Hand-over after the visit to a tyre-equipment dealer

The dealer supplies small tyre shops and wants a floor-standing wheel balancer with a monitor and a wheel guard. He expects to sell 2,000 a year. Fitters use it all day, with wet wheels, brake dust and dirty gloves.

**What it must do**
- Take wheels up to 65 kg, on rims of 10 to 24 in, with tyres up to 780 mm across.
- Measure for itself where the rim's inner edge lies and its diameter, then show the weight to add in two planes, to 1 g.
- Finish an ordinary car wheel in about 10 s.
- Hold the wheel against 25 Nm while both the fitter's hands are busy clamping it, for an effort of no more than 150 N.
- Cover the wheel while it spins, and refuse to start uncovered. The guard must open with one hand, under 50 N.
- Keep balance weights and cones within reach.

**What it must fit**
- The shops' own cones, 36 mm bore, and their quick nuts, Tr36 x 3.
- A 19.5 in monitor with M4 holes on a 75 mm square.
- A 230 V single-phase socket, 10 A.
- A bay 1.4 m deep, with the guard in any position.

**Handling**
- Not over 120 kg, so that two people can bring it in.
- It must not tip with the heaviest wheel on, even before it is bolted down.

**Cost and maker**
- Works cost under 900 euros, bought parts included.
- The maker is a sheet-metal and machining shop. It will not pay for press tools. Its moulding partner can take pieces up to 650 mm long, and every mould has to be argued for.

---

**What the brief comes down to**

- A 65 kg wheel weighs 640 N and hangs on an overhung spindle. I load the very end of the spindle, the worst place.
- 1 g at 200 mm radius and about 200 r/min makes only 0.001 x 0.2 x 20² = 0.08 N. The sensors must feel that while the wheel's whole weight is present.
- A fitter will at some time stand on any pedal, so I add a load case of 750 N.

**Standing up and fitting the bay**

1. *A low base reaches out under the wheel.* The cabinet is 510 mm wide and the spindle ends 955 mm from its left wall. If the feet stopped at the cabinet, the wheel would tip it with 640 x 0.445 = 285 Nm. The machine's 1,020 N, acting at mid-cabinet, resists with 260 Nm. With a 74 mm high side base the feet reach 743 mm and the tipping moment falls to 640 x 0.212 = 136 Nm.

2. *The guard hinges close behind the cabinet.* A guard sliding straight back needs its own length of about 1.0 m plus the tyre's 0.78 m, which breaks the 1.4 m limit. The hinged one sweeps 1.23 m in all.

3. *The cabinet is 2 mm steel with plates where loads enter.* Its two shells weigh about 24 kg. At 4 mm they would take the machine from about 104 kg to over 120. Two 5 mm webs carry the spindle, and a 5 mm brace backs the post and hood.

**Turning the wheel**

4. *A 0.25 kW four-pole motor drives through a ribbed belt.* Pulleys of 196 and 28 mm give 7:1, so 1,350 r/min becomes 193. Driving the spindle directly through an inverter would leave 1.8 Nm. A 65 kg wheel of about 5.9 kg m² would then need over a minute to run up; with the belt it needs about 10 s. The inverter runs the three-phase motor from the single-phase socket and also brakes it.

5. *The shaft is 42CrMo4 in two 6005 bearings, 210 mm apart.* With 640 N at the spindle's end, bending beside the outer bearing is about 140 MPa at the 24 mm relief. The threaded arbor is a separate piece, drawn on by an M10 screw, because its thread wears.

**Feeling a gram under 65 kg**

6. *The spindle housing hangs on two 3 mm steel tabs and bears on two force sensors.* One rod stands upright and one lies level, 90 degrees apart. One sensor could not separate two planes. Spring washers preload each sensor so that it never goes slack. I estimate that nine tenths of the force reaches the sensors; this is to be tested.

7. *A disc of 32 teeth, read on two channels, gives 128 positions a turn.* One narrow slot marks zero.

**Finding the rim**

8. *A sliding, swinging arm touches the rim.* Its pivot lies 132 mm from the spindle axis and the arm is 174 mm long, so it reaches out to 306 mm. A 24 in rim needs 305. A slotted strip reads the slide over 190 mm, and a potentiometer reads the swing.

**Holding the wheel by foot**

9. *A pedal presses a rubber pad on the large pulley.* Holding with the motor would give only 1.8 x 7 = 12.6 Nm. The linkage multiplies the foot's force by 102/50 x 194/132 = 3.0, so 150 N gives about 420 N at the pad once the return spring has taken its share. The 2 mm gap closes in about 6 mm at the pedal's front edge.

10. *The pedal is 5 mm plate.* With 750 N on its front edge, the row of five tread holes nearest the shaft sees 750 x 94 / 412 = 171 MPa, below the 235 MPa yield.

**Covering the wheel**

11. *The hood is two identical polypropylene shells on a 32 mm steel tube.* In one piece it would be about 1.0 m long, beyond the moulder's 650 mm. Two halves from one mould also save a tool. A tension spring takes most of the weight, and a cam closes two switches just before the hood is down. The first tells the computer board. Alone it could start a bare wheel if it stuck, so the second is wired to the inverter's stop input, which is set to brake the wheel to a stand whatever the board says. Both ride on one cam: should its pin break, the spring turns the cam back and both switches open.

**What the fitter reaches for**

12. *A moulded ABS tray with seven deep pockets and a shallow one covers the cabinet, and three pegs on the left wall hold cones.* The tray is 521 x 556 mm, within the moulder's limit. Its skirt laps over the cabinet's edge and sheds dust and water.

13. *The monitor and an eight-key pad stand on a 100 x 50 mm tube behind the tray.* The leads run down inside it.

**Making 2,000 a year**

- Cabinet, brackets and levers: laser cut, bent, welded and coated or plated. The post is sawn from tube and welded to its foot. This needs no press tools. It asks for few thicknesses and one bend radius for each.
- Tray, hood shells, pegs, keypad housing, lid and hood bushes: injection moulded. They need even walls, draft and gates away from seats.
- Large pulley and gauge arm: die cast aluminium, machined where they fit.
- Flange: sand-cast iron, with face and bore ground in one holding.
- Shaft and arbor: turned, then ground between centres.
- Spindle housing: welded first, then its bearing seats ground in line.
- Bought: motor, inverter, belt, bearings, sensors, monitor, power supply, switches, pedal and gauge bushes, fasteners.

**Order of assembly**

1. Weld and coat the cabinet; fit the pegs.
2. Fit the pedal shaft, brake lever and link.
3. Build the spindle in its housing, lower it into the open slot in the side wall, bolt the tabs and preload the sensors.
4. Fit the electronics, motor and belt, then the gauge without its arm.
5. Bolt on the post, monitor, hood box and hood.
6. Set the brake through the rear hatch and close it.
7. Slide the tray in under the post; fit the gauge arm, flange spring, lid and arbor.
8. Test earth and interlock, then calibrate with a known weight.

**Check against the brief**

- 65 kg wheel: not shown yet. The shaft's 140 MPa reverses every turn, and its corner at the outer bearing is drawn square; that corner's radius and fatigue strength have to be worked out.
- Tipping: met; taken at mid-cabinet, the centre of mass lies 488 mm inside the outer feet, and need only lie 133 mm.
- Rims of 10 to 24 in: met, reach 306 mm, with 1 mm to spare at the largest.
- 780 mm tyre: met; the shut hood clears about 870 mm.
- Reading to 1 g: to be tested.
- 10 s for a car wheel: to be tested. A 65 kg wheel will take longer, as run-up alone takes up to 10 s.
- Holding 25 Nm at 150 N: not met yet, and to be tested with a dusty pad; it needs the foot at the pedal's front edge and a pad friction of about 0.6, and a foot halfway in gives only half the force. Before release the linkage must multiply by at least 12 instead of 3, so that a foot halfway in holds at half that friction, and the pedal must have a stop that bears a 750 N foot. Still to be worked out are the lever lengths, as the 2 mm gap alone will then take 24 mm at the pedal's front edge, the height of the stop, and whether the spindle's tabs bear the pad's push of up to 1,800 N. The model doesn't have this linkage or the stop yet.
- Guard under 50 N: to be tested; I estimate about 5 N.
- Covered while it spins: not met yet, as nothing locks the hood over a wheel that is still turning. It needs a lock that holds until the wheel stands.
- No start uncovered: to be tested before release, with each of the two switches stuck in turn; one tells the computer board, and the other stops and brakes the wheel through the inverter without the board.
- Weights and cones within reach: met by the tray's pockets, 0.8 to 0.9 m up, and the pegs, 0.2 to 0.63 m up.
- Wet wheels, brake dust and dirty gloves: not shown; a 4.5 mm gap round the spindle housing and the tray's 22 mm wide slot under the gauge arm's hub lead into the cabinet, where the light forks are. The gap needs a shield that doesn't touch the housing and the slot a cover, then a spray and dust test.
- Cones, quick nuts and monitor: met by the 35.99 mm seats, the Tr36 x 3 thread and the 75 mm hole square.
- Mains: met, about 400 W of the socket's 2,300 W.
- Bay depth: met, 1.23 m. Mass: met, about 104 kg.
- Moulder's limit: met, longest piece 556 mm.
- Moulds: only the hood's is argued for. Those for the tray, pegs, keypad housing, lid, hood bushes and key mat, and both casting dies, still have to be weighed against cut or bought pieces.
- Cost: not costed, so the 900 euros stay open until the bought parts are quoted and the works hours added up. The shared hood mould, laser-cut sheet and standard bought parts serve it.

**Weak spots I accept, and one I don't**

- The hood opens only 68 degrees. More swing from the same open position would bring the shut hood down towards the tyre.
- The gauge head stops 29 mm short of the flange face, so it cannot reach a stick-on weight plane behind the spokes.
- The gauge spring is within about 10 mm of solid at full stroke; the carrier stops first.
- The fitter must park the gauge arm by hand.
- A hard shove on the hood loads its small rubber stops heavily: 150 N at its edge puts about 3 kN on one. I don't accept this one; larger stops have to be worked out before release.
- The arbor and the shaft's cone seat are not hardened. The arbor is replaced when worn; a worn seat takes a new shaft.

design.py (build123d, millimetres) builds the pieces and their assembly, and ends with product, the parts list, where each made piece names the folder of its shop programs. Its other words: bodies: what moves as one, the first standing still; joins: how the copies of a body hold; joints: a tree, each at 0 in the pose drawn; after: joints that move first; holds_by: the pair that keeps a setting, or hand, or load; stops: copies that meet at the end of a range; loops: pins that close a linkage; couples: gears, screws, belts and cables; followers: pushed along until they touch; springs: their two ends; cables: drawn only; order: each copy with the way it comes from, and how far; show: about six seconds of the product at work; carries: the load of its use; yearly: how many are made in a year; spec: the ratings, loads, sizes and flows of such a product. Part 1 of 4:

FILE: design.py
"""Wheel balancer with monitor and hood."""
from functools import cache
from math import asin, atan2, cos, degrees, hypot, radians, sin, tan

from build123d import *


# Sheet and plate; every inside bend radius is one thickness
THIN, MEDIUM, THICK, HEAVY = 2, 3, 5, 8
CLINCH_HOLE, CLINCH_BODY = {3: 4.2, 4: 5.4, 5: 6.4}, {3: (6.3, 1.5), 4: (7.9, 2), 5: (8.7, 2)}
CLEAR = {3: 3.4, 4: 4.5, 5: 5.5, 6: 6.6, 8: 9, 10: 11}
SQUARE = [(-1, -1), (1, -1), (1, 1), (-1, 1)]

# Fasteners: across flats, nut, bolt head | head, its height
HEXAGON = {3: (5.5, 2.4, 2), 5: (8, 4.7, 3.5), 6: (10, 5.2, 4), 8: (13, 6.8, 5.3), 10: (16, 8.4, 6.4)}
CAP_HEAD, PAN_HEAD = {3: 5.5, 5: 8.5, 6: 10, 8: 13, 10: 16}, {3: (5.6, 2.4), 4: (8, 3.1), 4.2: (8, 3.5), 5: (9.5, 3.7), 6: (10.5, 3.3)}
WASHER, NUT = {3: (3.2, 7, 0.5), 5: (5.3, 10, 1), 6: (6.4, 12, 1.6), 8: (8.4, 23, 4), 10: (10.5, 20, 2)}, HEXAGON[10][1]

# Cabinet
WIDTH, DEPTH, TOP, SEAM_Y, SEAM_FLANGE = 510, 500, 810, 246, 20
FOOT, FOOT_HOLE = (120, 38, 6), 12
FEET = [(-27, 16, 0), (724, 12, 90), (60, 530, -90), (724, 530, -90)]  # anchor hole and heading
FLOOR_Z = FOOT[2] + THICK
BASE_X, BASE_Y, BASE_Z = 745, 42, 74
RECESS_X, RECESS_Y, RECESS_LIP = 662, 138, 20
PEG_Y, PEG_Z, PEG_LENGTH, PEG_FLOOR, PEG_R = 289, (196, 412, 628), 100, 4, 28
SWITCH_AT, SWITCH_CUT = (419, 675), (22, 28.7)
GLAND_AT, FUSE_AT, EARTH_AT, GROMMET_AT = (45, 420), (100, 420), (145, 420), (305, 740)
VENTS_AT, VENT, VENT_PITCH, VENTS = [(114, 330), (114, 720)], (60, 8), 15, 9  # air comes in low and leaves behind the chassis
SLOT_WIDTH, SIDE_PLATE, SIDE_SCREWS = 64, (110, 74), [(-43, 61), (43, 61)]
LASER_Z, LASER_SCREWS = 552, (-18, 18)
BRACE_X, BRACE_FLANGE = 220, 30
GROMMET_BORE, GROMMET_HOLE, GROMMET_FLANGE = 28, 35, (42, 2.2)  # passes an HDMI plug
HATCH_AT, HATCH, HATCH_LAP = (340, 240), (270, 360), 20  # the way to the brake, the sensors and the motor's bolts
HATCH_SCREWS = [(x * (HATCH[0] + HATCH_LAP) / 2, z * (HATCH[1] / 2 - HATCH_LAP)) for x, z in SQUARE]

# Spindle
AXIS_Y, AXIS_Z = 110, 680
HOUSING_X, HOUSING_D, HOUSING_BORE, HOUSING_LENGTH = 432, 55, 43, 228
BEARING, BEARING_Z = (25, 47, 12), (0, 210)  # 6005-2RS with C3 clearance
HOUSING_SEATS, SEAT_LEAD, CIRCLIP_GROOVE = (47.01, 46.99), (0.5, 1), (49.5, 1.85)  # H6, M6 and DIN 472
INNER_SEAT, SPACER = BEARING[2] + 2, (26, 30, BEARING_Z[1] - BEARING[2])  # the outer bearing locates the shaft and the inner one floats; the spacer carries the end screw's clamp
SHAFT_X, SHAFT_LENGTH, SOCKET, DRAW_THREAD = 393, 397, (22, 20.5), 46
CONE_SEAT, ARBOR_CREST = 17.995, 17.96  # radii: a 36 H7 cone passes the thread and centres on the ground seat
SHAFT = [(9, 0), (9.99, 1), (9.99, 39.5), (12, 39.5), (12.505, 40.5), (12.505, 52), (12, 54), (12, 246), (12.505, 248), (12.505, 261), (15.5, 261),
         (15.5, 269), (19, 269), (20, 270), (20, 280), (18.02, 280), (18.02, 301), (CONE_SEAT, 302), (CONE_SEAT, 396), (17, SHAFT_LENGTH)]
KEY, KEY_Z, KEY_FLOOR, HUB_KEYWAY, END_THREAD = (25, 6), 18, 6.5, 12.8, 22  # DIN 6885
FLANGE_X, FLANGE_LENGTH, CUP_R, CUP_FLOOR = 673, 93, 60, 36
WELL_R, WELL_FLOOR = 27, 22  # the spring stands in a well, so that a cone sinks 39 below the face
RING_Z, RING_WIRE, RING_GROOVE = 87.6, 3.2, 3.6  # DIN 7993 B 120
FLANGE = [(24, 0), (26, 2), (26, 12, 6), (38, 21, 8), (69, 30, 16), (69, 80, 4), (89, 80), (90, 81), (90, 92), (89, FLANGE_LENGTH)]
CUP = [(CUP_R + 1, FLANGE_LENGTH), (CUP_R, FLANGE_LENGTH - 1), (CUP_R, CUP_FLOOR, 8), (WELL_R, CUP_FLOOR), (WELL_R, WELL_FLOOR), (19, WELL_FLOOR), (18, WELL_FLOOR - 1), (18, 1), (19, 0)]
FLANGE_HOLES, FLANGE_HOLE = [(0, 79), (0, -79)], 10
LID_Z, LID_WALL, LID_STROKE, LID_FLAT = RING_Z - RING_WIRE / 2, 4, 32, CUP_R - 1
ARBOR_X, ARBOR_LENGTH, ARBOR_THREAD, ARBOR_PITCH, ARBOR_SINK = 771, 184, 44, 3, (17, 45)  # Tr36 x 3, for the quick nut
ARBOR = [(10, 0), (10.995, 1), (10.995, 19), (17, 19), (CONE_SEAT, 20), (CONE_SEAT, 38), (16, 38), (16, ARBOR_THREAD), (ARBOR_CREST, ARBOR_THREAD), (ARBOR_CREST, 182), (16, ARBOR_LENGTH)]
CENTRES = (9, 18.5, 13)  # 60 degree centres of shaft and arbor

# Sensor frame and suspension
LEG_X, LEG, LEG_DROP, LEG_THREAD = 477, (30, 25), 140, 20
TAB, TAB_BOLT = (60, 30, MEDIUM), 74  # clamped between two washers, a tab bends alike up and down and leaves nine tenths of the force to the sensor
SEAT, SEAT_OUT, SEAT_SCREWS = (62, 42, 10), 69, [(-23.5, -7), (-23.5, 11)]
SEAT_Z = AXIS_Z - TAB[2] / 2 - WASHER[10][2]
WEB_GAP, WEB_Z, WEB_EAR = 100, (430, 490, 570), 440
SENSOR, SENSOR_PLATE, SENSOR_Z, SENSOR_X, EYE, DISC_SPRING = (32, 20), (60, 12), 435, 354, 12, 1.3
EYE_Z = AXIS_Z - LEG_DROP - EYE / 2

# Drive; ribbed belt PJ 965
BELT_X, RIBS, RIB_PITCH, GROOVE_DEPTH, GROOVE_FLOOR = 389, 5, 2.34, 1.9, 0.7
GROOVE_TOP = GROOVE_FLOOR + 2 * GROOVE_DEPTH * tan(radians(20))
PULLEY_X, PULLEY_R, PULLEY_RIM, PULLEY_WEB, HUB_Z, HUB_NOSE, HUB_BORE = 380, 98, 36, 18, (12, 52), 31, 20
DISC_X, DISC_R, DISC_THICK, TEETH, TOOTH, DISC_SCREW_R, DISC_THREAD = 424, 65, 1.5, 32, 9, 44, 10
MOTOR_X, MOTOR_Y, MOTOR_Z, MOTOR_HEIGHT, MOTOR_FOOT = 372, 402, 640, 63, 8  # IEC frame 63
MOTOR_HOLES = [(x, y) for x in (-40, -120) for y in (-50, 50)]
SMALL_X, SMALL_R, SMALL_LENGTH, SMALL_BORE, SMALL_SCREW = 373, 14, 24, 11, 5
SMALL_KEYWAY = (4.1, 7.3)  # a free fit on the motor's DIN 6885 key of 4, which the set screw clamps
SHELF_X, SHELF_Y, SHELF_LIP, TENSION_X, TENSION_UP = 230, 318, 28, (272, 312), 14
SHELF_Z, NUT_STRIP = MOTOR_Z - MOTOR_HEIGHT, (96, 12)
PICKUP, PICKUP_SCREWS, FORK, FORK_SLOT = (-8, 36, 40), [(29, -14), (29, 14)], (14, 8, 16), (4, 9)
PICKUP_Z, BOARD = AXIS_Z + DISC_R - 8 + FORK[2], 1.6

# Brake
PEDAL_Y, PEDAL_Z, PEDAL_X, PEDAL, PEDAL_FLAT = 114, 59, 585, (149, 122), 7.5
TREAD_PITCH, TREAD_ROWS, TREAD_HOLE, PEDAL_SCREWS = 30, [(-8, 5), (-37, 3), (-66, 5)], 10, (-45, 45)
PEDAL_SHAFT_X, PEDAL_SHAFT_D, PEDAL_SHAFT_LENGTH, COLLAR = 417, 20, 260, (20.1, 32, 12)
PEDAL_SEAT = [PEDAL_X - PEDAL_SHAFT_X + side * (PEDAL[0] / 2 + 0.2) for side in (-1, 1)]
PEDAL_BUSH, PEDAL_LUG_X = (20.08, 23.04, 15, 30, 1.5), 433  # bore, seat, its length, flange, its length
COLLAR_X = PEDAL_LUG_X + HEAVY + PEDAL_BUSH[4] + 0.3
LEVER_X, CRANK, PEDAL_SWING = 420, 50, 9  # only the pad stops the pedal, and presses with three times the foot's force
PIVOT_Y, PIVOT_Z, LEVER_HALF, LINK_Z, LUG_HALF, LUG_ROOT = 258, 548, 28, 390, 22, 100
PIVOT_X, PIVOT_LUG, PIVOT_THREAD = LEVER_X + THICK + 2.1, 10, 8
PIVOT_SHOULDER, PIVOT_WASHER = (10, 10), (10.5, 30, 2.5)  # ISO 7379; the lever turns on the ground shoulder, with 0.5 of end play between its washers
CLEVIS_PIN, SPLIT_PIN = (6, 18), (1.6, 14.8)  # ISO 2341; its cross hole, and how far that lies from the head
BRAKE_SPRING_Y, BRAKE_SPRING_Z, HOOK_HOLE = 195, (404, 493), 5
PAD, PAD_R, PAD_GAP, LINK_Y = (16, 40, 8), 2, 2, PEDAL_Y - CRANK
PAD_Y = AXIS_Y + PULLEY_R + PAD_GAP + PAD[2]

# Gauge
GAUGE_Y, GAUGE_Z, STROKE, SWING = 26, 782, 190, (-71.2, 249.4)
ARM_X, ARM_MID, ARM_HALF, ARM_WIDTH, ARM_RISE, HUB_R = 473, 34, 11, 24, 70, 13
ARM_KNEE, ARM_TIP = (75 * cos(radians(ARM_RISE)), 75 * sin(radians(ARM_RISE))), (142, 101)
HEAD = [(9, 0), (9, 5), (13, 5), (14, 6), (14, 10), (13, 11), (9, 11), (9, 22), (13, 22), (14, 23), (14, 27), (12, 29)]
HEAD_THREAD, ARM_BORE, ARM_SINKS, ARM_SET_Z = 14, 18.03, (7, 16), -8
ROD_X, ROD_D, ROD_LENGTH, ROD_FLAT, ROD_THREAD, FLAT_TURN = 48, 18, 457, 7.5, 18, 165
GAUGE_BUSH, GAUGE_BUFFER = (18.08, 20.04, 16, 26, 1), (18.4, 26, 6)
TICK, TICK_PITCH, TICK_LONG = (1, 0.3), 5, (7, 4)
SLEEVE_X, SLEEVE, GUIDE_X, GUIDE_STUDS, GUIDE_STUD_Z = 316, (32, 20, 150), 258, (275, 445), 741
GUIDE_Z = GAUGE_Z - SLEEVE[0] / 2
STRIP_X, STRIP, STRIP_SCREWS, STRIP_PITCH = 8, (275, 28, DISC_THICK), (264, 276), 5
STRIP_Z = GUIDE_Z - MEDIUM - STRIP[2] / 2
CARRIER_X, CARRIER, CARRIER_BACK = 18, 50, 22  # with the arm off, the side wall stops the carriage and the rod stays out
COUPLING, COUPLING_BORES, COUPLING_STEP, COUPLING_SCREW, ROD_PIN = (26, 37), (6.1, 18.1), 19, 7, 9  # pinned to the rod, it takes the carrier's thrust
COUPLING_X = ROD_X - COUPLING_STEP

# Tray, with heights from the skirt's lower edge
TRAY_Z, WALL, SKIRT, TRAY_FRONT = 757, 3, 5.5, -50
CROWN_Y, CROWN_Z, CROWN_R, STEP_DEPTH, DECK_Z, TRAY_BLEND = 295, 172, 550, 18, 65, 5
TRAY_PLAN = [(-SKIRT, TRAY_FRONT, 28), (212, TRAY_FRONT, 40), (256, -SKIRT, 40), (WIDTH + SKIRT, -SKIRT, 8), (WIDTH + SKIRT, DEPTH + SKIRT, 8), (-SKIRT, DEPTH + SKIRT, 8)]
STEP = [(146, -70, 5), (174, 26, 30), (275, 50, 200), (400, 68, 5), (400, -70, 5)]
POCKETS = [([(20, 144, 14), (52, 12, 14), (185, 53, 200), (346, 78, 14), (357, 144, 14)], 62),
           ([(409, 135, 6), (372, 10, 6), (458, 10, 6), (458, 75, 8), (476, 75, 8), (476, 135, 6)], 61)]
BINS_X, BINS_Y, BIN_FLOOR, BIN_R = [(16, 125), (141, 250), (266, 364)], [(162, 260), (276, 392)], 116, 16
NOTCH_X, NOTCH_Z = 471, 7
ROD_SLOT, REAR_LAP = (29, 22), 10  # with the gauge arm off, the tray tips up over the rod and draws out under the post
NOTCH_Y = GAUGE_Y + (TRAY_Z + DECK_Z - GAUGE_Z) / tan(radians(ARM_RISE)) + ARM_WIDTH / 2 / sin(radians(ARM_RISE))  # the arm leans on this edge
SKIRT_STEP, TRAY_SCREW = [(155, 0), (185, 30)], (275, 798)

# Post, monitor and keypad
POST_X, POST_Y, POST_Z, POST = WIDTH / 2, 507, (836, 1310), (100, 50)
POST_BASE, POST_GROMMETS = 6, (1160, 875)  # the leads go in behind the monitor, run down inside and come out at the back
POST_FOOT, POST_FOOT_Z, POST_SCREWS = (50, 30), (640, POST_Z[0] - POST_BASE), (660, 715, 770)
MONITOR, SCREEN, MONITOR_BACK, VESA = (463, 278, 18), (432, 234), 40, 75
TILT_PIVOT, TILT_ARM, TILT, NYLON, TILT_SPACER = (40, -118), 60, 8, 1.6, (7, 10, 95.8)
BEZEL, KEY_FIELD = [(-75, 73, 22), (-50, -73, 22), (50, -73, 22), (75, 73, 22)], [(-57.5, 58, 8), (-37.5, -59, 8), (37.5, -59, 8), (57.5, 58, 8)]
KEYS, KEY_D = [(-30, 33), (0, 33), (30, 33), (0, 9), (-24, -16), (0, -16), (24, -16), (0, -40)], 14
KEY_SCREWS = [(-47, 49), (47, 49), (-29, -50), (29, -50)]
KEYPAD_DEPTH, KEYPAD_WALL, KEYPAD_LEAN, MAT, KEYPAD_ARM, CABLE_HOLE = 26, 2.5, 17, 1, 40, 20
KEYPAD_GATE, GATE_ROOM = (0, -18), 8  # the scar of the housing's gate stands in a hole of the mount, inside the arm

# Electronics
CHASSIS, CHASSIS_STUDS = (154, 310, 22), [(x, y) for x in (-88, 88) for y in (-135, 135)]
INVERTER_Y, INVERTER_HOLES = -108, [(x, y) for x in (-60, 60) for y in (-32, 32)]
SUPPLY_AT, SUPPLY_HOLES = (-22, -10), [(x, y) for x in (-37, 37) for y in (-31, 31)]
COMPUTER_Y, COMPUTER, COMPUTER_HOLES = 98, (130, 100), [(x, y) for x in (-60, 60) for y in (-45, 45)]
SOCKETS = {name: (x, y) for y, row in ((-42, ("supply", "inverter", "upright", "level", "laser", "display")), (42, ("position", "distance", "diameter", "keys", "hood", "width")))
           for x, name in zip(range(-45, 46, 18), row)}
CARD_AT, CARD_HOLES, STANDOFF = (52, -10), [(x, y) for x in (-11.5, 11.5) for y in (-29, 29)], 10
STANDOFFS = [(x, y + COMPUTER_Y) for x, y in COMPUTER_HOLES] + [(x + CARD_AT[0], y + CARD_AT[1]) for x, y in CARD_HOLES]

# Hood
HOOD_X, HINGE_Y, HINGE_Z, HOOD_LEAN, HOOD_SWING = 752, 603, 697, 7, 68  # shut, it clears a tyre of 870
TUBE_D, TUBE_WALL, TUBE_BEND, TUBE_SPAN, TUBE_X, CROSS_BOLT = 32, 2, 60, 948, (-229, 248), -199
ARCH_Z, ARCH_R, RIM_Z, RIM_R, HOOD_HALF, HOOD_EDGE = -125, 468, -55, 340, 229, -28
SHOULDER_Z, SHOULDER_R, SHOULDER_BLEND = -110, 450, 40  # beside the roof; the step up to it grows towards the tube
ROOF = [(214, -40), (214, 140, 300), (176, 350, 300), (169, 505)]  # half of its plan
PANEL, PANEL_DEPTH = [(-166, -30, 5), (166, -30, 5), (106, 236, 24), (-106, 236, 24)], 5
LUG_X, LUG_WIDTH, LUG_TOP = 131, 68, 499
SEAM_Z, SEAM_GRIP, SEAM_BOLTS = 316, 3.42, [(-210, 304), (-100, 325), (100, 325), (210, 304)]
SEAM_HOLE, SEAM_HOLES = 5, [(side * x, 326) for side in (-1, 1) for x in (172, 193)]
SONAR, SONAR_AT, SONAR_SCREWS, BRACKET_SCREWS = (56, 80, 21), 100, (-28, 28), (-62, 62)
BOX_X, BOX_Y, BOX_Z, BOX_BOLTS = 330, 684, (460, 770), [(375, 740), (445, 740), (410, 600)]
COVER_SCREWS, COVER_GROMMET = [(BOX_Y - 10, z) for z in (480, 750)], (375, 740)
HOOD_SHAFT_X, HOOD_SHAFT_D, HOOD_SHAFT_LENGTH, CLIP_GROOVE = 321, 27.8, 269, (26.6, 1.6)
HOOD_BUSH = (28, 34, 6, 40, 3)  # bore, seat, its length, collar, its length
CLIPS_X = (BOX_X - HOOD_BUSH[4] - 0.5 - CLIP_GROOVE[1], WIDTH + HOOD_BUSH[4] + 0.5)
CAM_X, CAM_THICK, CAM_HUB, CAM_R, CAM_TURN, CAM_HALF = 491, 12, 25, (44, 38), -65, 12  # a track for each switch; the lower one passes under a stop
CAM_LIFT, CAM_RAMP = 2.7, 6  # each switch is set in its slots to close 2.5 degrees before the hood is down
SHAFT_PINS, CROSS_HOLE = (CAM_X + CAM_THICK / 2 - HOOD_SHAFT_X, HOOD_X + CROSS_BOLT - HOOD_SHAFT_X), 8.1
HOOK_R, STOP_R, ANCHOR, HOOD_SPRING_X, ROLLER_TURN = 60, 56, (-70, -210), 468, (150, 235)
HOOD_BUFFER = (CAP_HEAD[10], 28, 10)
MICRO_HOLES, MICRO_SLOT = [(-11.1, 5.15), (11.1, -5.15)], (8, 3.6)  # V3 switch

# Springs: wire, outside, coils, free length (inside the hooks of those that pull)
FLANGE_SPRING = (4, 52, 3, 78)
BRAKE_SPRING, GAUGE_SPRING, HOOD_SPRING = (2, 16, 22, 70), (1.3, 22, 36, 296), (5, 45, 22, 180)

# Ways that a piece's z may point, and the frames of the units
UP = (Align.CENTER, Align.CENTER, Align.MIN)
RIGHT, LEFT, FRONT, DOWN = Plane.YZ.location, Plane((0, 0, 0), (0, -1, 0), (-1, 0, 0)).location, Plane.XZ.location, Rot(180, 0, 0)
BACK = Plane((0, 0, 0), (-1, 0, 0), (0, 1, 0)).location
ON_MONITOR = Pos(POST_X, 385, 1263) * Rot(90 - TILT, 0, 0)
ON_KEYPAD = Pos(POST_X, 398, 1021) * Rot(90 - KEYPAD_LEAN, 0, 0)
ON_CHASSIS = Pos(114, DEPTH - THIN - CHASSIS[2], 615) * FRONT
ON_HATCH = Pos(HATCH_AT[0], DEPTH, HATCH_AT[1]) * BACK
ON_HOOD = Pos(HOOD_X, HINGE_Y, HINGE_Z) * Rot(HOOD_LEAN, 0, 0)
ON_SHELL = ON_HOOD * Pos(0, 0, TUBE_SPAN / 2) * BACK
ON_MICRO = [Rot(0, 0, turn + 90) * Pos(-12.9, -r - 17.22) for r, turn in zip(CAM_R, ROLLER_TURN)]  # the rollers lie on the cam
TILT_BOLTS = [ON_MONITOR * Pos(0, TILT_PIVOT[0] - drop, TILT_PIVOT[1]) for drop in (0, TILT_ARM)]
ARM_ROOT = (ON_KEYPAD * Pos(0, -5, -KEYPAD_DEPTH - MEDIUM)).position
ARM_RUN = POST_Y - POST[1] / 2 - ARM_ROOT.Y
ARM_LENGTH, ARM_MITRES, POST_CABLE_Z = ARM_RUN * 2 ** 0.5, (45, 45 - KEYPAD_LEAN), ARM_ROOT.Z - ARM_RUN - POST_Z[0]
TILT_HOLE, TILT_HOLES = 6.2, [(b.position.Y - POST_Y, b.position.Z - POST_Z[0]) for b in TILT_BOLTS]


def polar(r, angle):
    return r * cos(radians(angle)), r * sin(radians(angle))


STOP_LEAD = degrees(asin((CAM_HALF + HOOD_BUFFER[1] / 2) / STOP_R))  # the cam meets rubber rings on the heads of two screws
HOOK, HOOD_STOPS = polar(HOOK_R, CAM_TURN), [polar(STOP_R, CAM_TURN - STOP_LEAD), polar(STOP_R, CAM_TURN + HOOD_SWING + STOP_LEAD)]
MICRO_SCREWS = [tuple((place * Pos(p)).position)[:2] for place in ON_MICRO for p in MICRO_HOLES]


def outline(corners, grow=0):
    """A face through corners (x, y) or (x, y, radius)."""
    with BuildSketch() as face:
        Polygon(*[c[:2] for c in corners], align=None)
        for c in corners:
            if len(c) > 2:
                fillet(face.vertices().sort_by_distance((*c[:2], 0))[0], c[2])
        if grow:
            offset(amount=grow)
    return face.sketch if face.face().normal_at().Z > 0 else Sketch([-face.face()])


def folded(corners, t):
    """The section of a sheet with square bends, from the corners of its middle line."""
    legs = [(Vector(a), Vector(b), (Vector(b) - Vector(a)).normalized() * 1.5 * t) for a, b in zip(corners, corners[1:])]
    with BuildSketch() as section:
        with BuildLine():
            for k, (a, b, lead) in enumerate(legs):
                if k:
                    TangentArc(a - legs[k - 1][2], a + lead, tangent=legs[k - 1][2])
                Line(a + lead * (k > 0), b - lead * (k < len(legs) - 1))
        trace(line_width=t)
    return section.sketch


def prism(face, plane, start, end, taper=0):
    with BuildPart() as body:
        with BuildSketch(plane.offset(start)):
            add(face)
        extrude(amount=end - start, taper=taper)
    return body.part


def turned(profile):
    """A round body about z from (radius, z) corners."""
    with BuildPart() as body:
        with BuildSketch(Plane.XZ):
            add(outline(profile))
        revolve(axis=Axis.Z)
    return body.part

def holes(plane, places, d, depth=None):
    """Holes that go in against the plane's normal; without a depth, through a sheet on either side of it."""
    with Locations(*[plane.location * Pos(p) for p in places]):
        Cylinder(d / 2, depth or 26, align=(Align.CENTER, Align.CENTER, Align.MAX if depth else Align.CENTER), mode=Mode.SUBTRACT)


def block(x, y, z, mode=Mode.ADD):
    with Locations((min(x), min(y), min(z))):
        Box(abs(x[1] - x[0]), abs(y[1] - y[0]), abs(z[1] - z[0]), align=Align.MIN, mode=mode)


def ring(bore, d, length):
    return turned([(bore / 2, 0), (d / 2, 0), (d / 2, length), (bore / 2, length)])


def arch(y, z, r):
    """A long roll along x."""
    return ring(0, 2 * r, 1200).moved(Pos(-600, y, z) * RIGHT * Rot(0, 0, -90))

# ---- Cabinet

def shell_section(closed, way):
    edge, far, seam = THIN / 2, WIDTH - THIN / 2, SEAM_Y - way * THIN / 2
    return folded([(SEAM_FLANGE, seam), (edge, seam), (edge, closed), (far, closed), (far, seam), (WIDTH - SEAM_FLANGE, seam)], THIN)


def make_front_shell():
    wall = Plane.YZ.offset(WIDTH)
    with BuildPart() as shell:
        add(prism(shell_section(THIN / 2, 1), Plane.XY, FLOOR_Z, TOP))
        block((NOTCH_X - 6, WIDTH), (0, AXIS_Y), (TRAY_Z + NOTCH_Z - WALL, TOP), Mode.SUBTRACT)  # room for the gauge arm
        with BuildSketch(wall):
            with Locations((AXIS_Y, TOP)):
                SlotCenterToCenter(2 * (TOP - AXIS_Z), SLOT_WIDTH, rotation=90)
        extrude(amount=-THIN, mode=Mode.SUBTRACT)
        holes(wall, [(AXIS_Y + y, AXIS_Z + z) for y, z in SIDE_SCREWS], CLINCH_HOLE[5])
        holes(wall, [(AXIS_Y + y, LASER_Z) for y in LASER_SCREWS], CLINCH_HOLE[4])
        holes(wall, [(AXIS_Y, LASER_Z)], 8)
        holes(wall, [(PEDAL_Y, PEDAL_Z)], PEDAL_SHAFT_D + 4)
    return shell.part


def make_rear_shell():
    back = Plane.XZ.offset(-DEPTH)
    with BuildPart() as shell:
        add(prism(shell_section(DEPTH - THIN / 2, -1), Plane.XY, FLOOR_Z, TOP))
        holes(Plane.YZ, [(PEG_Y, z) for z in PEG_Z], CLEAR[6])
        for x in (0, WIDTH):
            holes(Plane.YZ.offset(x), [TRAY_SCREW], CLINCH_HOLE[5])
        with BuildSketch(Plane.YZ):
            with Locations(SWITCH_AT):
                Rectangle(*SWITCH_CUT)
        extrude(amount=THIN, mode=Mode.SUBTRACT)
        holes(back, BOX_BOLTS + [(POST_X, z) for z in POST_SCREWS], CLEAR[10])
        holes(back, [GLAND_AT], 16.2)
        holes(back, [FUSE_AT], 12.5)
        holes(back, [GROMMET_AT], GROMMET_HOLE)
        with BuildSketch(back):
            with Locations(*VENTS_AT):
                with GridLocations(VENT_PITCH, 0, VENTS, 1):
                    SlotOverall(*VENT, rotation=90)
            with Locations(HATCH_AT):
                RectangleRounded(*HATCH, 15)
        extrude(amount=THIN, mode=Mode.SUBTRACT)
        holes(Plane(ON_HATCH), HATCH_SCREWS, CLINCH_HOLE[5])
    return shell.part


def make_hatch():
    with BuildPart() as hatch:
        with BuildSketch():
            RectangleRounded(HATCH[0] + 2 * HATCH_LAP, HATCH[1] + 2 * HATCH_LAP, 10)
        extrude(amount=THIN)
        holes(Plane.XY, HATCH_SCREWS, CLEAR[6])
    return hatch.part


def make_rear_brace():
    """Stiffens the back wall under the post and the hood."""
    back, wall = DEPTH - THIN, Plane.XZ.offset(-DEPTH)
    y, z = back - THICK / 2, TOP - THIN - THICK / 2
    with BuildPart() as brace:
        add(prism(folded([(y, SHELF_Z), (y, z), (back - BRACE_FLANGE, z)], THICK), Plane.YZ, 2 * THIN, WIDTH - 2 * THIN))
        block((0, BRACE_X), (0, DEPTH), (0, TOP - THIN - BRACE_FLANGE), Mode.SUBTRACT)  # room for the electronics
        holes(wall, BOX_BOLTS + [(POST_X, z) for z in POST_SCREWS], 12.5)  # for DIN 929 weld nuts
        holes(wall, [GROMMET_AT], GROMMET_FLANGE[0] + 4)
    return brace.part


def make_tray_ledge():
    """Carries the tray's overhang and shuts it from below."""
    with BuildPart() as ledge:
        add(prism(outline(TRAY_PLAN, -1), Plane.XY, 0, THIN))
        block((-SKIRT, TRAY_PLAN[2][0]), (TRAY_FRONT, 0), (0, THIN), Mode.INTERSECT)
    return ledge.part


def make_floor():
    return prism(outline([(0, 0, 4), (WIDTH, 0, 4), (WIDTH, BASE_Y), (BASE_X, BASE_Y, 2), (BASE_X, DEPTH, 2), (0, DEPTH, 4)]), Plane.XY, 0, THICK)


def make_foot():
    with BuildPart() as foot:
        with BuildSketch():
            with Locations((FOOT[0] / 2 - FOOT[1] / 2, 0)):
                RectangleRounded(*FOOT[:2], 5)
            Circle(FOOT_HOLE / 2, mode=Mode.SUBTRACT)
        extrude(amount=FOOT[2])
    return foot.part


def make_side_base():
    top, front, back, side, bend = BASE_Z - THIN / 2, BASE_Y + THIN / 2, DEPTH - THIN / 2, BASE_X - THIN / 2, 2 * THIN
    with BuildPart() as base:
        add(prism(folded([(front, FLOOR_Z), (front, top), (back, top), (back, FLOOR_Z)], THIN), Plane.YZ, WIDTH, BASE_X - bend - 1))
        add(prism(folded([(WIDTH, top), (side, top), (side, FLOOR_Z)], THIN), Plane.XZ, -BASE_Y - bend - 1, bend + 1 - DEPTH))
        for y in (BASE_Y, DEPTH - THIN):  # the end flanges close the corners
            block((WIDTH, BASE_X), (y, y + THIN), (FLOOR_Z, BASE_Z - bend - 1))
        block((BASE_X - THIN, BASE_X), (BASE_Y + THIN + 0.4, DEPTH - THIN - 0.4), (FLOOR_Z, BASE_Z - bend - 1))
        block((WIDTH, RECESS_X), (0, RECESS_Y), (RECESS_LIP, BASE_Z), Mode.SUBTRACT)
    return base.part


def make_pedal_box():
    x, y = RECESS_X + THICK / 2, RECESS_Y + THICK / 2
    with BuildPart() as box:
        add(prism(folded([(WIDTH, y), (x, y), (x, BASE_Y + 2 * THIN)], THICK), Plane.XY, FLOOR_Z, BASE_Z - THIN))
        holes(Plane.YZ.offset(x), [(PEDAL_Y, PEDAL_Z)], round(PEDAL_BUSH[1]))
    return box.part


def make_pedal_lug():
    """Carries the pedal shaft beside its crank."""
    foot = FLOOR_Z - PEDAL_Z
    with BuildPart() as lug:
        add(prism(outline([(-32, foot), (32, foot), (19, 21, 15), (-19, 21, 15)]), Plane.XY, 0, HEAVY))
        holes(Plane.XY, [(0, 0)], round(PEDAL_BUSH[1]))
    return lug.part


def make_frame_web():
    low, tail, high = WEB_Z
    ear, end = SEAT_Z - SEAT[2], WIDTH - THIN
    return prism(outline([(THIN, low), (end, low), (end, ear), (WEB_EAR, ear), (WEB_EAR, high, 10), (SENSOR_X - 30, high), (THIN, tail)]), Plane.XY, 0, THICK)


def make_tab_seat():
    with BuildPart() as seat:
        Box(*SEAT, align=UP)
        holes(Plane.XY, [(0, TAB_BOLT - SEAT_OUT)], 10)
        holes(Plane.XY, SEAT_SCREWS, 4)
    return seat.part


def make_sensor_plate():
    with BuildPart() as plate:
        with BuildSketch():
            Rectangle(WEB_GAP, SENSOR_PLATE[0])
            with Locations((0, SENSOR_PLATE[0] / 2)):
                SlotCenterToCenter(SENSOR_PLATE[0], CLEAR[10], rotation=90, mode=Mode.SUBTRACT)
        extrude(amount=SENSOR_PLATE[1])
    return plate.part


def make_pivot_lug():
    root = AXIS_Y + WEB_GAP / 2 + THICK - PIVOT_Y
    with BuildPart() as lug:
        add(prism(outline([(root, LUG_HALF - LUG_ROOT), (LUG_HALF, -LUG_HALF, 15), (LUG_HALF, LUG_HALF, 15), (root, LUG_HALF)]), Plane.XY, 0, PIVOT_LUG))
        holes(Plane.XY, [(0, 0)], PIVOT_THREAD)
        holes(Plane.XY, [(BRAKE_SPRING_Y - PIVOT_Y, BRAKE_SPRING_Z[1] - PIVOT_Z)], HOOK_HOLE)  # takes the spring's hook
    return lug.part


def make_motor_shelf():
    y, z = SHELF_Y + THICK / 2, -THICK / 2
    with BuildPart() as shelf:
        add(prism(folded([(y, SHELF_LIP), (y, z), (DEPTH - THIN, z)], THICK), Plane.YZ, SHELF_X, WIDTH - THIN))
        block((BELT_X - 20, WIDTH), (SHELF_Y, SHELF_Y + 3 * THICK), (-THICK, SHELF_LIP), Mode.SUBTRACT)  # room for the belt
        block((WIDTH - 8, WIDTH), (DEPTH - 8, DEPTH), (-THICK, 0), Mode.SUBTRACT)
        with BuildSketch():
            with Locations(*[(MOTOR_X + x, MOTOR_Y + y) for x, y in MOTOR_HOLES]):
                SlotOverall(24, 7, rotation=90)
        extrude(amount=-THICK, mode=Mode.SUBTRACT)
        holes(Plane.XZ.offset(-SHELF_Y), [(x, TENSION_UP) for x in TENSION_X], 6)
    return shelf.part


def make_nut_strip():
    """Lies on a foot of the motor and takes two of its bolts; the tension screws push on the front one."""
    with BuildPart() as strip:
        add(prism(outline([(x * NUT_STRIP[0] / 2, y * NUT_STRIP[1] / 2, 2) for x, y in SQUARE]), Plane.XY, 0, HEAVY))
        holes(Plane.XY, [(side * (MOTOR_HOLES[0][0] - MOTOR_HOLES[2][0]) / 2, 0) for side in (-1, 1)], 6)
    return strip.part


def make_side_plate():
    with BuildPart() as plate:
        with BuildSketch():
            with Locations((0, SIDE_PLATE[1] / 2)):
                RectangleRounded(*SIDE_PLATE, 3)
            Circle(SLOT_WIDTH / 2, mode=Mode.SUBTRACT)
        extrude(amount=THIN)
        holes(Plane.XY, SIDE_SCREWS, CLEAR[5])
    return plate.part


def make_peg():
    return turned([(3.3, 0), (PEG_R, 0), (PEG_R, 2.5), (26, 3.8), (12, 4.2, 3), (14, PEG_LENGTH - 4), (15.5, PEG_LENGTH - 4), (15.5, PEG_LENGTH - 1), (14.5, PEG_LENGTH),
                   (11, PEG_LENGTH), (9, PEG_FLOOR), (3.3, PEG_FLOOR)])


# ---- Spindle and drive

def make_housing():
    r, bore, inner, outer, end = HOUSING_D / 2, HOUSING_BORE / 2, HOUSING_SEATS[0] / 2, HOUSING_SEATS[1] / 2, HOUSING_LENGTH
    with BuildPart() as housing:
        add(turned([(inner, SEAT_LEAD[1]), (inner + SEAT_LEAD[0], 0), (r - 1, 0), (r, 1), (r, end - 1), (r - 1, end), (outer + SEAT_LEAD[0], end), (outer, end - SEAT_LEAD[1]),
                    (outer, BEARING_Z[1]), (bore, BEARING_Z[1]), (bore, INNER_SEAT), (inner, INNER_SEAT)]))
        holes(Plane.XY.offset(BEARING_Z[1] + BEARING[2] + CIRCLIP_GROOVE[1]), [(0, 0)], *CIRCLIP_GROOVE)
    return housing.part


def make_bearing_spacer():
    return ring(*SPACER)


def make_tab():
    with BuildPart() as tab:
        Box(*TAB, align=(Align.MIN, Align.CENTER, Align.CENTER))
        holes(Plane.XY, [(TAB_BOLT - HOUSING_D / 2, 0)], CLEAR[10])
    return tab.part


def leg_plate():
    with BuildPart() as leg:
        with BuildSketch():
            Rectangle(LEG[0], LEG_DROP, align=(Align.CENTER, Align.MAX))
            Circle(HOUSING_D / 2, mode=Mode.SUBTRACT)
        extrude(amount=LEG[1])
    return leg.part


def make_leg():
    with BuildPart() as leg:
        add(leg_plate())
        holes(Plane.XZ.offset(LEG_DROP), [(0, LEG[1] / 2)], 10, LEG_THREAD)
        holes(Plane.XZ.offset(LEG_DROP), [(0, LEG[1] / 2)], 8.5, LEG_THREAD + 6)
    return leg.part


def make_shaft():
    nose, tail = Plane.XY.offset(SHAFT_LENGTH), Plane(DOWN)
    with BuildPart() as shaft:
        add(turned([(0, CENTRES[0] * cos(radians(30))), (CENTRES[0] / 2, 0), *SHAFT, (0, SHAFT_LENGTH)]))
        holes(nose, [(0, 0)], *SOCKET)
        for end, d, core, depth in ((nose, 10, 8.5, DRAW_THREAD), (tail, 8, 6.8, END_THREAD)):
            holes(end, [(0, 0)], d, depth)
            holes(end, [(0, 0)], core, depth + 6)
        with BuildSketch(Plane.ZX.offset(KEY_FLOOR)):
            with Locations((KEY_Z, 0)):
                SlotOverall(*KEY)
        extrude(amount=KEY[1], mode=Mode.SUBTRACT)
    return shaft.part


def make_flange():
    """Face and bore are ground in one holding; the last skim of the face on the shaft, between its centres, is left out."""
    with BuildPart() as flange:
        add(turned(FLANGE + CUP))
        holes(Plane.XY.offset(RING_Z + RING_WIRE / 2), [(0, 0)], 2 * CUP_R + RING_WIRE, RING_GROOVE)
        holes(Plane.XY.offset(FLANGE_LENGTH), FLANGE_HOLES, FLANGE_HOLE, 14)
    return flange.part


def make_lid():
    sleeve, r = LID_Z - WELL_FLOOR - LID_STROKE, CUP_R - 0.3
    with BuildPart() as lid:
        add(turned([(18.2, 0), (r, 0), (r - 0.2, 10), (r - 2.6, 10), (r - 2.9, LID_WALL), (21.4, LID_WALL), (21, sleeve), (18.5, sleeve)]))
        split(bisect_by=Plane((LID_FLAT, 0, 0), z_dir=(-1, 0, -0.02)))  # the gate's scar stands on a flat, clear of the cup
    return lid.part


def make_arbor():
    with BuildPart() as arbor:
        add(turned([(0, CENTRES[2] * cos(radians(30))), (CENTRES[2] / 2, 0), *ARBOR, (CENTRES[1] / 2, ARBOR_LENGTH), (0, ARBOR_LENGTH - CENTRES[1] * cos(radians(30)))]))
        holes(Plane(DOWN), [(0, 0)], CLEAR[10], ARBOR_LENGTH)
        holes(Plane.XY.offset(ARBOR_LENGTH), [(0, 0)], *ARBOR_SINK)
    return arbor.part


def grooves(r, middle):
    """The corners of the belt's five grooves, with z rising."""
    return [(r - deep, middle + (k - RIBS // 2) * RIB_PITCH + side / 2) for k in range(RIBS)
            for deep, side in ((0, -GROOVE_TOP), (GROOVE_DEPTH, -GROOVE_FLOOR), (GROOVE_DEPTH, GROOVE_FLOOR), (0, GROOVE_TOP))]


def pulley_body(stock=0):
    """The pulley as cast, with stock where it is turned: rim, web, hub, ribs and the three posts for the disc."""
    r, low, high = PULLEY_R, PULLEY_WEB - 2, PULLEY_WEB + 2
    with BuildPart() as body:
        add(turned([(0, HUB_Z[0] - stock), (15.7, HUB_Z[0] - stock), (16, low, 1.5), (r - 6, low, 2), (r - 5, 0), (r + 0.6 * stock, 0), (r + 1.6 * stock, PULLEY_WEB),
                    (r + 0.6 * stock, PULLEY_RIM), (r - 4, PULLEY_RIM), (r - 5, high, 2), (16.5, high, 2), (15.8, HUB_Z[1] + stock), (0, HUB_Z[1] + stock)]))
        with BuildSketch(Plane.XY.offset(high)):
            with PolarLocations((r + 10) / 2, 6):
                Rectangle(r - 16, 3.6)
        extrude(amount=10, taper=2)
        with BuildSketch(Plane.XY.offset(high)):
            with PolarLocations(DISC_SCREW_R, 3):
                Circle(5)
        extrude(amount=DISC_X - PULLEY_X - high + stock, taper=1.5)
    return body.part


def make_pulley():
    vees = grooves(PULLEY_R, BELT_X - PULLEY_X)
    with BuildPart() as pulley:
        add(pulley_body())
        add(turned([*vees, (PULLEY_R + 1, vees[-1][1]), (PULLEY_R + 1, vees[0][1])]), mode=Mode.SUBTRACT)
        add(ring(HUB_NOSE, 40, 10).moved(Pos(0, 0, DISC_X - PULLEY_X)), mode=Mode.SUBTRACT)
        holes(Plane.XY.offset(HUB_Z[1]), [(0, 0)], HUB_BORE, HUB_Z[1])
        block((-KEY[1] / 2, KEY[1] / 2), (0, HUB_KEYWAY), HUB_Z, Mode.SUBTRACT)
        for d, depth in ((4, DISC_THREAD), (3.3, DISC_THREAD + 3)):
            holes(Plane.XY.offset(DISC_X - PULLEY_X), [polar(DISC_SCREW_R, 120 * k) for k in range(3)], d, depth)
    return pulley.part


def make_toothed_disc():
    with BuildPart() as disc:
        with BuildSketch():
            Circle(DISC_R)
            with PolarLocations(DISC_R, TEETH - 1, 360 / TEETH, 360 - 360 / TEETH):
                Rectangle(2 * TOOTH, 6, mode=Mode.SUBTRACT)
            with Locations((DISC_R, 0)):  # one narrow slot marks the zero of the turn
                Rectangle(2 * TOOTH, 4, mode=Mode.SUBTRACT)
            Circle(HUB_NOSE / 2 + 0.1, mode=Mode.SUBTRACT)
            with PolarLocations(DISC_SCREW_R, 3):
                Circle(CLEAR[4] / 2, mode=Mode.SUBTRACT)
        extrude(amount=DISC_THICK)
    return disc.part


def make_motor_pulley():
    with BuildPart() as pulley:
        add(turned([(SMALL_BORE / 2, 0), (SMALL_R, 0), *grooves(SMALL_R, BELT_X - SMALL_X), (SMALL_R, SMALL_LENGTH), (SMALL_BORE / 2, SMALL_LENGTH)]))
        block((0, SMALL_KEYWAY[1]), (-SMALL_KEYWAY[0] / 2, SMALL_KEYWAY[0] / 2), (0, SMALL_LENGTH), Mode.SUBTRACT)
        holes(Plane.YZ.offset(SMALL_R), [(0, SMALL_SCREW)], 5, 8)
    return pulley.part


def make_pickup_bracket():
    top, foot, x = PICKUP_Z - SEAT_Z - MEDIUM / 2, MEDIUM / 2, SEAT_SCREWS[0][0]
    with BuildPart() as bracket:
        add(prism(folded([(-22, top), (44, top), (44, foot), (SEAT_OUT + 19, foot)], MEDIUM), Plane.YZ, x - 7, x + 7))
        holes(Plane.XY, [(x, SEAT_OUT + y) for x, y in SEAT_SCREWS], CLEAR[4])
        holes(Plane.XY.offset(top), [(DISC_X + DISC_THICK / 2 - LEG_X + x, y) for x, y in PICKUP_SCREWS], 3)
    return bracket.part


def make_pickup_board():
    with BuildPart() as board:
        block(PICKUP[:2], (-PICKUP[2] / 2, PICKUP[2] / 2), (0, BOARD))
        holes(Plane.XY, PICKUP_SCREWS, 3.2)
    return board.part


# ---- Brake

def make_pedal():
    w, back = PEDAL[0] / 2, RECESS_Y - PEDAL_Y - 4
    front = back - PEDAL[1]
    with BuildPart() as pedal:
        add(prism(outline([(-w, back, 3), (-w, front + 10), (10 - w, front), (w - 10, front), (w, front + 10), (w, back, 3)]), Plane.XY, 0, THICK))
        holes(Plane.XY, [((k - count // 2) * TREAD_PITCH, y) for y, count in TREAD_ROWS for k in range(count)], TREAD_HOLE)
        with Locations(*[(x, 0, THICK) for x in PEDAL_SCREWS]):
            CounterSinkHole(CLEAR[6] / 2, 1.12 * 6, counter_sink_angle=90)
    return pedal.part

def make_pedal_shaft():
    r = PEDAL_SHAFT_D / 2
    with BuildPart() as shaft:
        Cylinder(r, PEDAL_SHAFT_LENGTH, align=UP)
        block((-r, r), (PEDAL_FLAT, r), PEDAL_SEAT, Mode.SUBTRACT)
        holes(Plane.ZX, [(sum(PEDAL_SEAT) / 2 + x, 0) for x in PEDAL_SCREWS], 6)
    return shaft.part

def make_crank():
    toe = FLOOR_Z - PEDAL_Z  # the toe stands on the floor when the pedal is up
    with BuildPart() as crank:
        add(prism(outline([(10 - CRANK, 9, 10), (-CRANK - 9, 9, 7), (-CRANK - 9, -9, 7), (-4, -22, 10), (24, toe, 2), (40, toe, 2), (19, 19, 16), (-10, 19, 10)]), Plane.XY, 0, THICK))
        holes(Plane.XY, [(0, 0)], PEDAL_SHAFT_D + 0.2)
        holes(Plane.XY, [(-CRANK, 0)], CLEVIS_PIN[0] + 0.3)
    return crank.part


def make_pedal_collar():
    with BuildPart() as collar:
        add(ring(*COLLAR))
        holes(Plane.ZX.offset(COLLAR[1] / 2), [(COLLAR[2] / 2, 0)], 6, 8)
    return collar.part


def make_brake_lever():
    h, tip, low, pad, face = LEVER_HALF, LINK_Y - PIVOT_Y, LINK_Z - PIVOT_Z, AXIS_Z - PIVOT_Z, PAD_Y - PIVOT_Y + THICK / 2
    with BuildPart() as lever:
        add(prism(outline([(-h, pad + 22), (-h, low + h, 25), (tip - 9, low + 8, 7), (tip - 9, low - 8, 7), (h, low - h, 40), (h, 40), (12, pad + 22, 10)]), Plane.XY, 0, THICK))
        add(prism(folded([(face, -24), (face, THICK / 2), (0, THICK / 2)], THICK), Plane.XZ, 22 - pad, -22 - pad))  # shoe for the pad
        holes(Plane.XY, [(0, 0)], PIVOT_SHOULDER[0] + 0.3)
        holes(Plane.XY, [(tip, low)], CLEVIS_PIN[0] + 0.3)
        holes(Plane.XY, [(BRAKE_SPRING_Y - PIVOT_Y, BRAKE_SPRING_Z[0] - PIVOT_Z)], HOOK_HOLE)
    return lever.part


def make_brake_pad():
    return prism(outline([(x * PAD[0] / 2, y * PAD[1] / 2, PAD_R) for x, y in SQUARE]), Plane.XY, 0, PAD[2])


# ---- Gauge

def make_gauge_bracket():
    y, z = THIN + MEDIUM / 2, GUIDE_Z - MEDIUM / 2
    with BuildPart() as bracket:
        add(prism(folded([(y, GUIDE_STUD_Z - 10), (y, z), (GAUGE_Y + STRIP[1] / 2, z)], MEDIUM), Plane.YZ, GUIDE_X, SLEEVE_X + SLEEVE[2] - 10))
        holes(Plane.XZ, [(x, GUIDE_STUD_Z) for x in GUIDE_STUDS], 7)
        holes(Plane.XY.offset(z), [(x, GAUGE_Y) for x in STRIP_SCREWS], 3)
    return bracket.part


def make_gauge_sleeve():
    return ring(SLEEVE[1], SLEEVE[0], SLEEVE[2])


def ticks():
    """Place along the rod and length of each tick of the distance scale."""
    return [(ARM_X - ROD_X - TICK_PITCH * k, TICK_LONG[k % 2]) for k in range(STROKE // TICK_PITCH + 1)]


def make_gauge_rod():
    with BuildPart() as rod:
        Cylinder(ROD_D / 2, ROD_LENGTH, align=UP)
        block((ROD_FLAT, ROD_D), (-ROD_D, ROD_D), (0, ROD_LENGTH), Mode.SUBTRACT)
        with BuildSketch(Plane.YZ.offset(ROD_FLAT)):
            for z, length in ticks():
                with Locations((0, z)):
                    SlotCenterToCenter(length, TICK[0])
        extrude(amount=-TICK[1], mode=Mode.SUBTRACT)
        holes(Plane.XY.offset(ROD_LENGTH), [(0, 0)], 6, ROD_THREAD)
        holes(Plane.XY.offset(ROD_LENGTH), [(0, 0)], 5, ROD_THREAD + 4)
        holes(Plane.YZ, [(0, ROD_PIN)], 4)
    return rod.part


def make_gauge_buffer():
    return ring(*GAUGE_BUFFER)


def arm_body():
    """The gauge arm as cast: an I-section between hub and boss, parted at z = 0."""
    with BuildLine() as spine:
        FilletPolyline((0, 0), ARM_KNEE, (98, 78), ARM_TIP, radius=22)
    with BuildSketch() as plan:
        SlotArc(spine.wire(), ARM_WIDTH)
    with BuildSketch() as field:
        SlotArc(spine.wire(), ARM_WIDTH - 8)
        with Locations((0, 0)):
            Circle(HUB_R + 0.5, mode=Mode.SUBTRACT)
        with Locations(ARM_TIP):
            Circle(ARM_WIDTH / 2, mode=Mode.SUBTRACT)
    with BuildPart() as arm:
        add(prism(plan.sketch, Plane.XY, 0, ARM_HALF, 2))
        add(prism(field.sketch, Plane.XY, ARM_HALF, 2, 3), mode=Mode.SUBTRACT)
        fillet(arm.edges().group_by(Axis.Z)[1], 0.8)
        mirror(about=Plane.XY)
        add(turned([(0, -ARM_MID), (HUB_R - 0.8, -ARM_MID), (HUB_R, 0), (HUB_R - 0.4, ARM_HALF), (0, ARM_HALF)]))
        block((-HUB_R, 0), (-4, 4), (-1.5, 1.5))  # pad for the gate
        for place, depth in ((Pos(0, 0, ARM_HALF), ARM_SINKS[0]), (Pos(*ARM_TIP, -ARM_HALF) * DOWN, ARM_SINKS[1])):  # for the screws' heads
            add(turned([(0, 0), (7, 0), (6.3, -depth, 0.8), (0, -depth)]).moved(place), mode=Mode.SUBTRACT)
    return arm.part


def make_gauge_arm():
    face, seat = Plane.XY.offset(ARM_HALF), ROD_X + ROD_LENGTH - ARM_X
    with BuildPart() as arm:
        add(arm_body())
        holes(Plane(Pos(0, 0, -ARM_MID) * DOWN), [(0, 0)], ARM_BORE, seat)
        holes(face, [(0, 0)], CLEAR[6], 20)
        holes(face, [ARM_TIP], CLEAR[5], 2 * ARM_HALF)
        holes(Plane(Rot(0, 0, FLAT_TURN) * Pos(HUB_R, 0, ARM_SET_Z) * RIGHT), [(0, 0)], 4, 6)
    return arm.part


def make_gauge_head():
    with BuildPart() as head:
        add(turned([(0, 0), *HEAD, (0, HEAD[-1][1])]))
        holes(Plane(DOWN), [(0, 0)], 5, HEAD_THREAD)
        holes(Plane(DOWN), [(0, 0)], 4.2, HEAD_THREAD + 4)
    return head.part


def make_gauge_coupling():
    with BuildPart() as coupling:
        add(ring(COUPLING_BORES[0], *COUPLING))
        holes(Plane.XY.offset(COUPLING[1]), [(0, 0)], COUPLING_BORES[1], COUPLING[1] - COUPLING_STEP)
        holes(Plane.YZ.offset(COUPLING[0] / 2), [(0, COUPLING_SCREW)], 4, COUPLING[0] / 2)
        holes(Plane.YZ.offset(COUPLING[0] / 2), [(0, COUPLING_STEP + ROD_PIN)], 4, COUPLING[0])
    return coupling.part


def make_gauge_carrier():
    back, strip, side = CARRIER_BACK - THIN / 2, STRIP_Z - GAUGE_Z, CARRIER_BACK - 2 * THIN
    low = strip - PICKUP_SCREWS[0][0]
    with BuildPart() as carrier:
        add(prism(folded([(THIN / 2, -side), (THIN / 2, back), (CARRIER - THIN / 2, back), (CARRIER - THIN / 2, -side)], THIN), Plane.XY, low - 7, low + 7))
        for x in (0, CARRIER - THIN):
            add(prism(outline([(-side, low), (side - 1, low), (side - 1, 16, 6), (-side, 16, 6)]), Plane.YZ, x, x + THIN))
        block((0, CARRIER), (-STRIP[1] / 2 - 0.2, STRIP[1] / 2 + 0.2), (strip - 1.2, strip + 1.2), Mode.SUBTRACT)  # runs on the strip
        holes(Plane.YZ, [(0, 0)], 8.3)
        holes(Plane.YZ, [(-11.5, 0)], 3)
        holes(Plane.YZ.offset(CARRIER), [(0, 0)], ROD_D + 0.4)
        holes(Plane.XZ.offset(-back), [(CARRIER / 2 + x, low) for _, x in PICKUP_SCREWS], CLINCH_HOLE[3])
    return carrier.part


def make_grating_strip():
    first = CARRIER_X + CARRIER / 2 - STRIP_X - STRIP_PITCH
    with BuildPart() as strip:
        with BuildSketch():
            Rectangle(*STRIP[:2], align=(Align.MIN, Align.CENTER))
            with Locations(*[(first + k * STRIP_PITCH, STRIP[1] / 2 - 5) for k in range(STROKE // STRIP_PITCH + 3)]):
                Rectangle(STRIP_PITCH / 2, 6, mode=Mode.SUBTRACT)
        extrude(amount=STRIP[2])
        holes(Plane.XY, [(x - STRIP_X, 0) for x in STRIP_SCREWS], CLEAR[3])
    return strip.part


# ---- Tray

def room(grow, *walls):
    """What lies in front of all the walls, each a point and a normal."""
    with BuildPart() as space:
        Box(1600, 1600, 1600)
        for point, normal in walls:
            split(bisect_by=Plane(origin=point, z_dir=normal).offset(-grow))
    return space.part


@cache
def tray_body(w):
    """The tray's outside; with w a wall, the room under it."""
    middle, ledge = CROWN_Z - CROWN_R, TOP - TRAY_Z + WALL
    deck, flank = ((0, 0, DECK_Z), (0, 0, 1)), ((366, 0, DECK_Z), (1, -0.3, 0.38))
    bins = [([(x0, y0, BIN_R), (x1, y0, BIN_R), (x1, y1, BIN_R), (x0, y1, BIN_R)], BIN_FLOOR) for x0, x1 in BINS_X for y0, y1 in BINS_Y]
    with BuildPart() as body:
        add(prism(outline(TRAY_PLAN, -w), Plane.XY, 0, CROWN_Z + 5, 1))
        add(arch(CROWN_Y, middle, CROWN_R - w), mode=Mode.INTERSECT)
        add(room(w, ((0, 0, ledge), (0, 0, 1)), ((0, POST_Y - POST[1] / 2 - 1, ledge), (0, 1, 0.1))), mode=Mode.SUBTRACT)
        add([prism(outline(plan, w), Plane.XY, CROWN_Z + 1, floor - w, 3) for plan, floor in bins + POCKETS[:1]], mode=Mode.SUBTRACT)
        add(prism(outline(STEP, w), Plane.XY, 130, 0, 3) - arch(CROWN_Y, middle, CROWN_R - STEP_DEPTH - w), mode=Mode.SUBTRACT)
        fillet(body.faces().filter_by(GeomType.CYLINDER).sort_by(SortBy.AREA)[-1].edges(), TRAY_BLEND - w)
        step = body.faces().filter_by(GeomType.CYLINDER).sort_by(lambda f: abs((f.radius or 0) - CROWN_R + STEP_DEPTH + w))[0]
        fillet([e for e in step.edges() if not e.is_interior], TRAY_BLEND - w)
        add(room(w, deck, flank, ((0, 163, DECK_Z), (0, -0.63, 0.78))), mode=Mode.SUBTRACT)
        add(room(w, deck, flank, ((495, 163, DECK_Z), (0.51, -0.5, 0.7))), mode=Mode.SUBTRACT)
        add(prism(outline(POCKETS[1][0], w), Plane.XY, DECK_Z + 1, POCKETS[1][1] - w, 10), mode=Mode.SUBTRACT)
        add(room(w, ((0, 0, NOTCH_Z), (0, 0, 1)), ((NOTCH_X, 0, NOTCH_Z), (1, 0, 0.02)), ((0, NOTCH_Y + 0.03, DECK_Z), (0, -1, 0.03))), mode=Mode.SUBTRACT)
    return body.part


@cache
def tray_moulding():
    with BuildPart() as tray:
        add(tray_body(0))
        add(tray_body(WALL), mode=Mode.SUBTRACT)
        for x, inward in ((-0.5, 1), (WIDTH + 0.5, -1)):  # pads that the side screws draw against the cabinet
            y, z = TRAY_SCREW[0], SKIRT_STEP[1][1]
            add(room(0, ((x, 0, z), (-inward, 0, 0.009)), ((0, y - 8, 0), (0, 1, 0.02)), ((0, y + 8, 0), (0, -1, 0.02))) & tray_body(0))
        add(prism(outline([*SKIRT_STEP, (DEPTH + 10, SKIRT_STEP[1][1]), (DEPTH + 10, 0)]), Plane.YZ, -10, WIDTH + 10), mode=Mode.SUBTRACT)
        gap = POST_FOOT[0] / 2 + 2  # for the post's foot
        add(prism(outline([(POST_X - gap - 2, 0), (POST_X + gap + 2, 0), (POST_X + gap, 60), (POST_X - gap, 60)]), Plane.XZ, 0.5 - DEPTH, -DEPTH - 10), mode=Mode.SUBTRACT)
        lap = TOP - TRAY_Z - REAR_LAP
        add(prism(outline([(-1.5, 0), (WIDTH + 1.5, 0), (WIDTH + 0.7, lap), (-0.7, lap)]), Plane.XZ, 10 - DEPTH, -DEPTH - 10), mode=Mode.SUBTRACT)
        for width, end in zip(ROD_SLOT, (NOTCH_X + 1, ROD_X + ROD_LENGTH + 2)):  # through the notch's wall, and narrower through its floor
            r, top = width / 2, GAUGE_Z - TRAY_Z + width / 2
            add(prism(outline([(GAUGE_Y - r - 0.5, 0), (GAUGE_Y + r + 0.5, 0), (GAUGE_Y + r, top, r - 1), (GAUGE_Y - r, top, r - 1)]), Plane.YZ, NOTCH_X - 6, end), mode=Mode.SUBTRACT)
    return tray.part
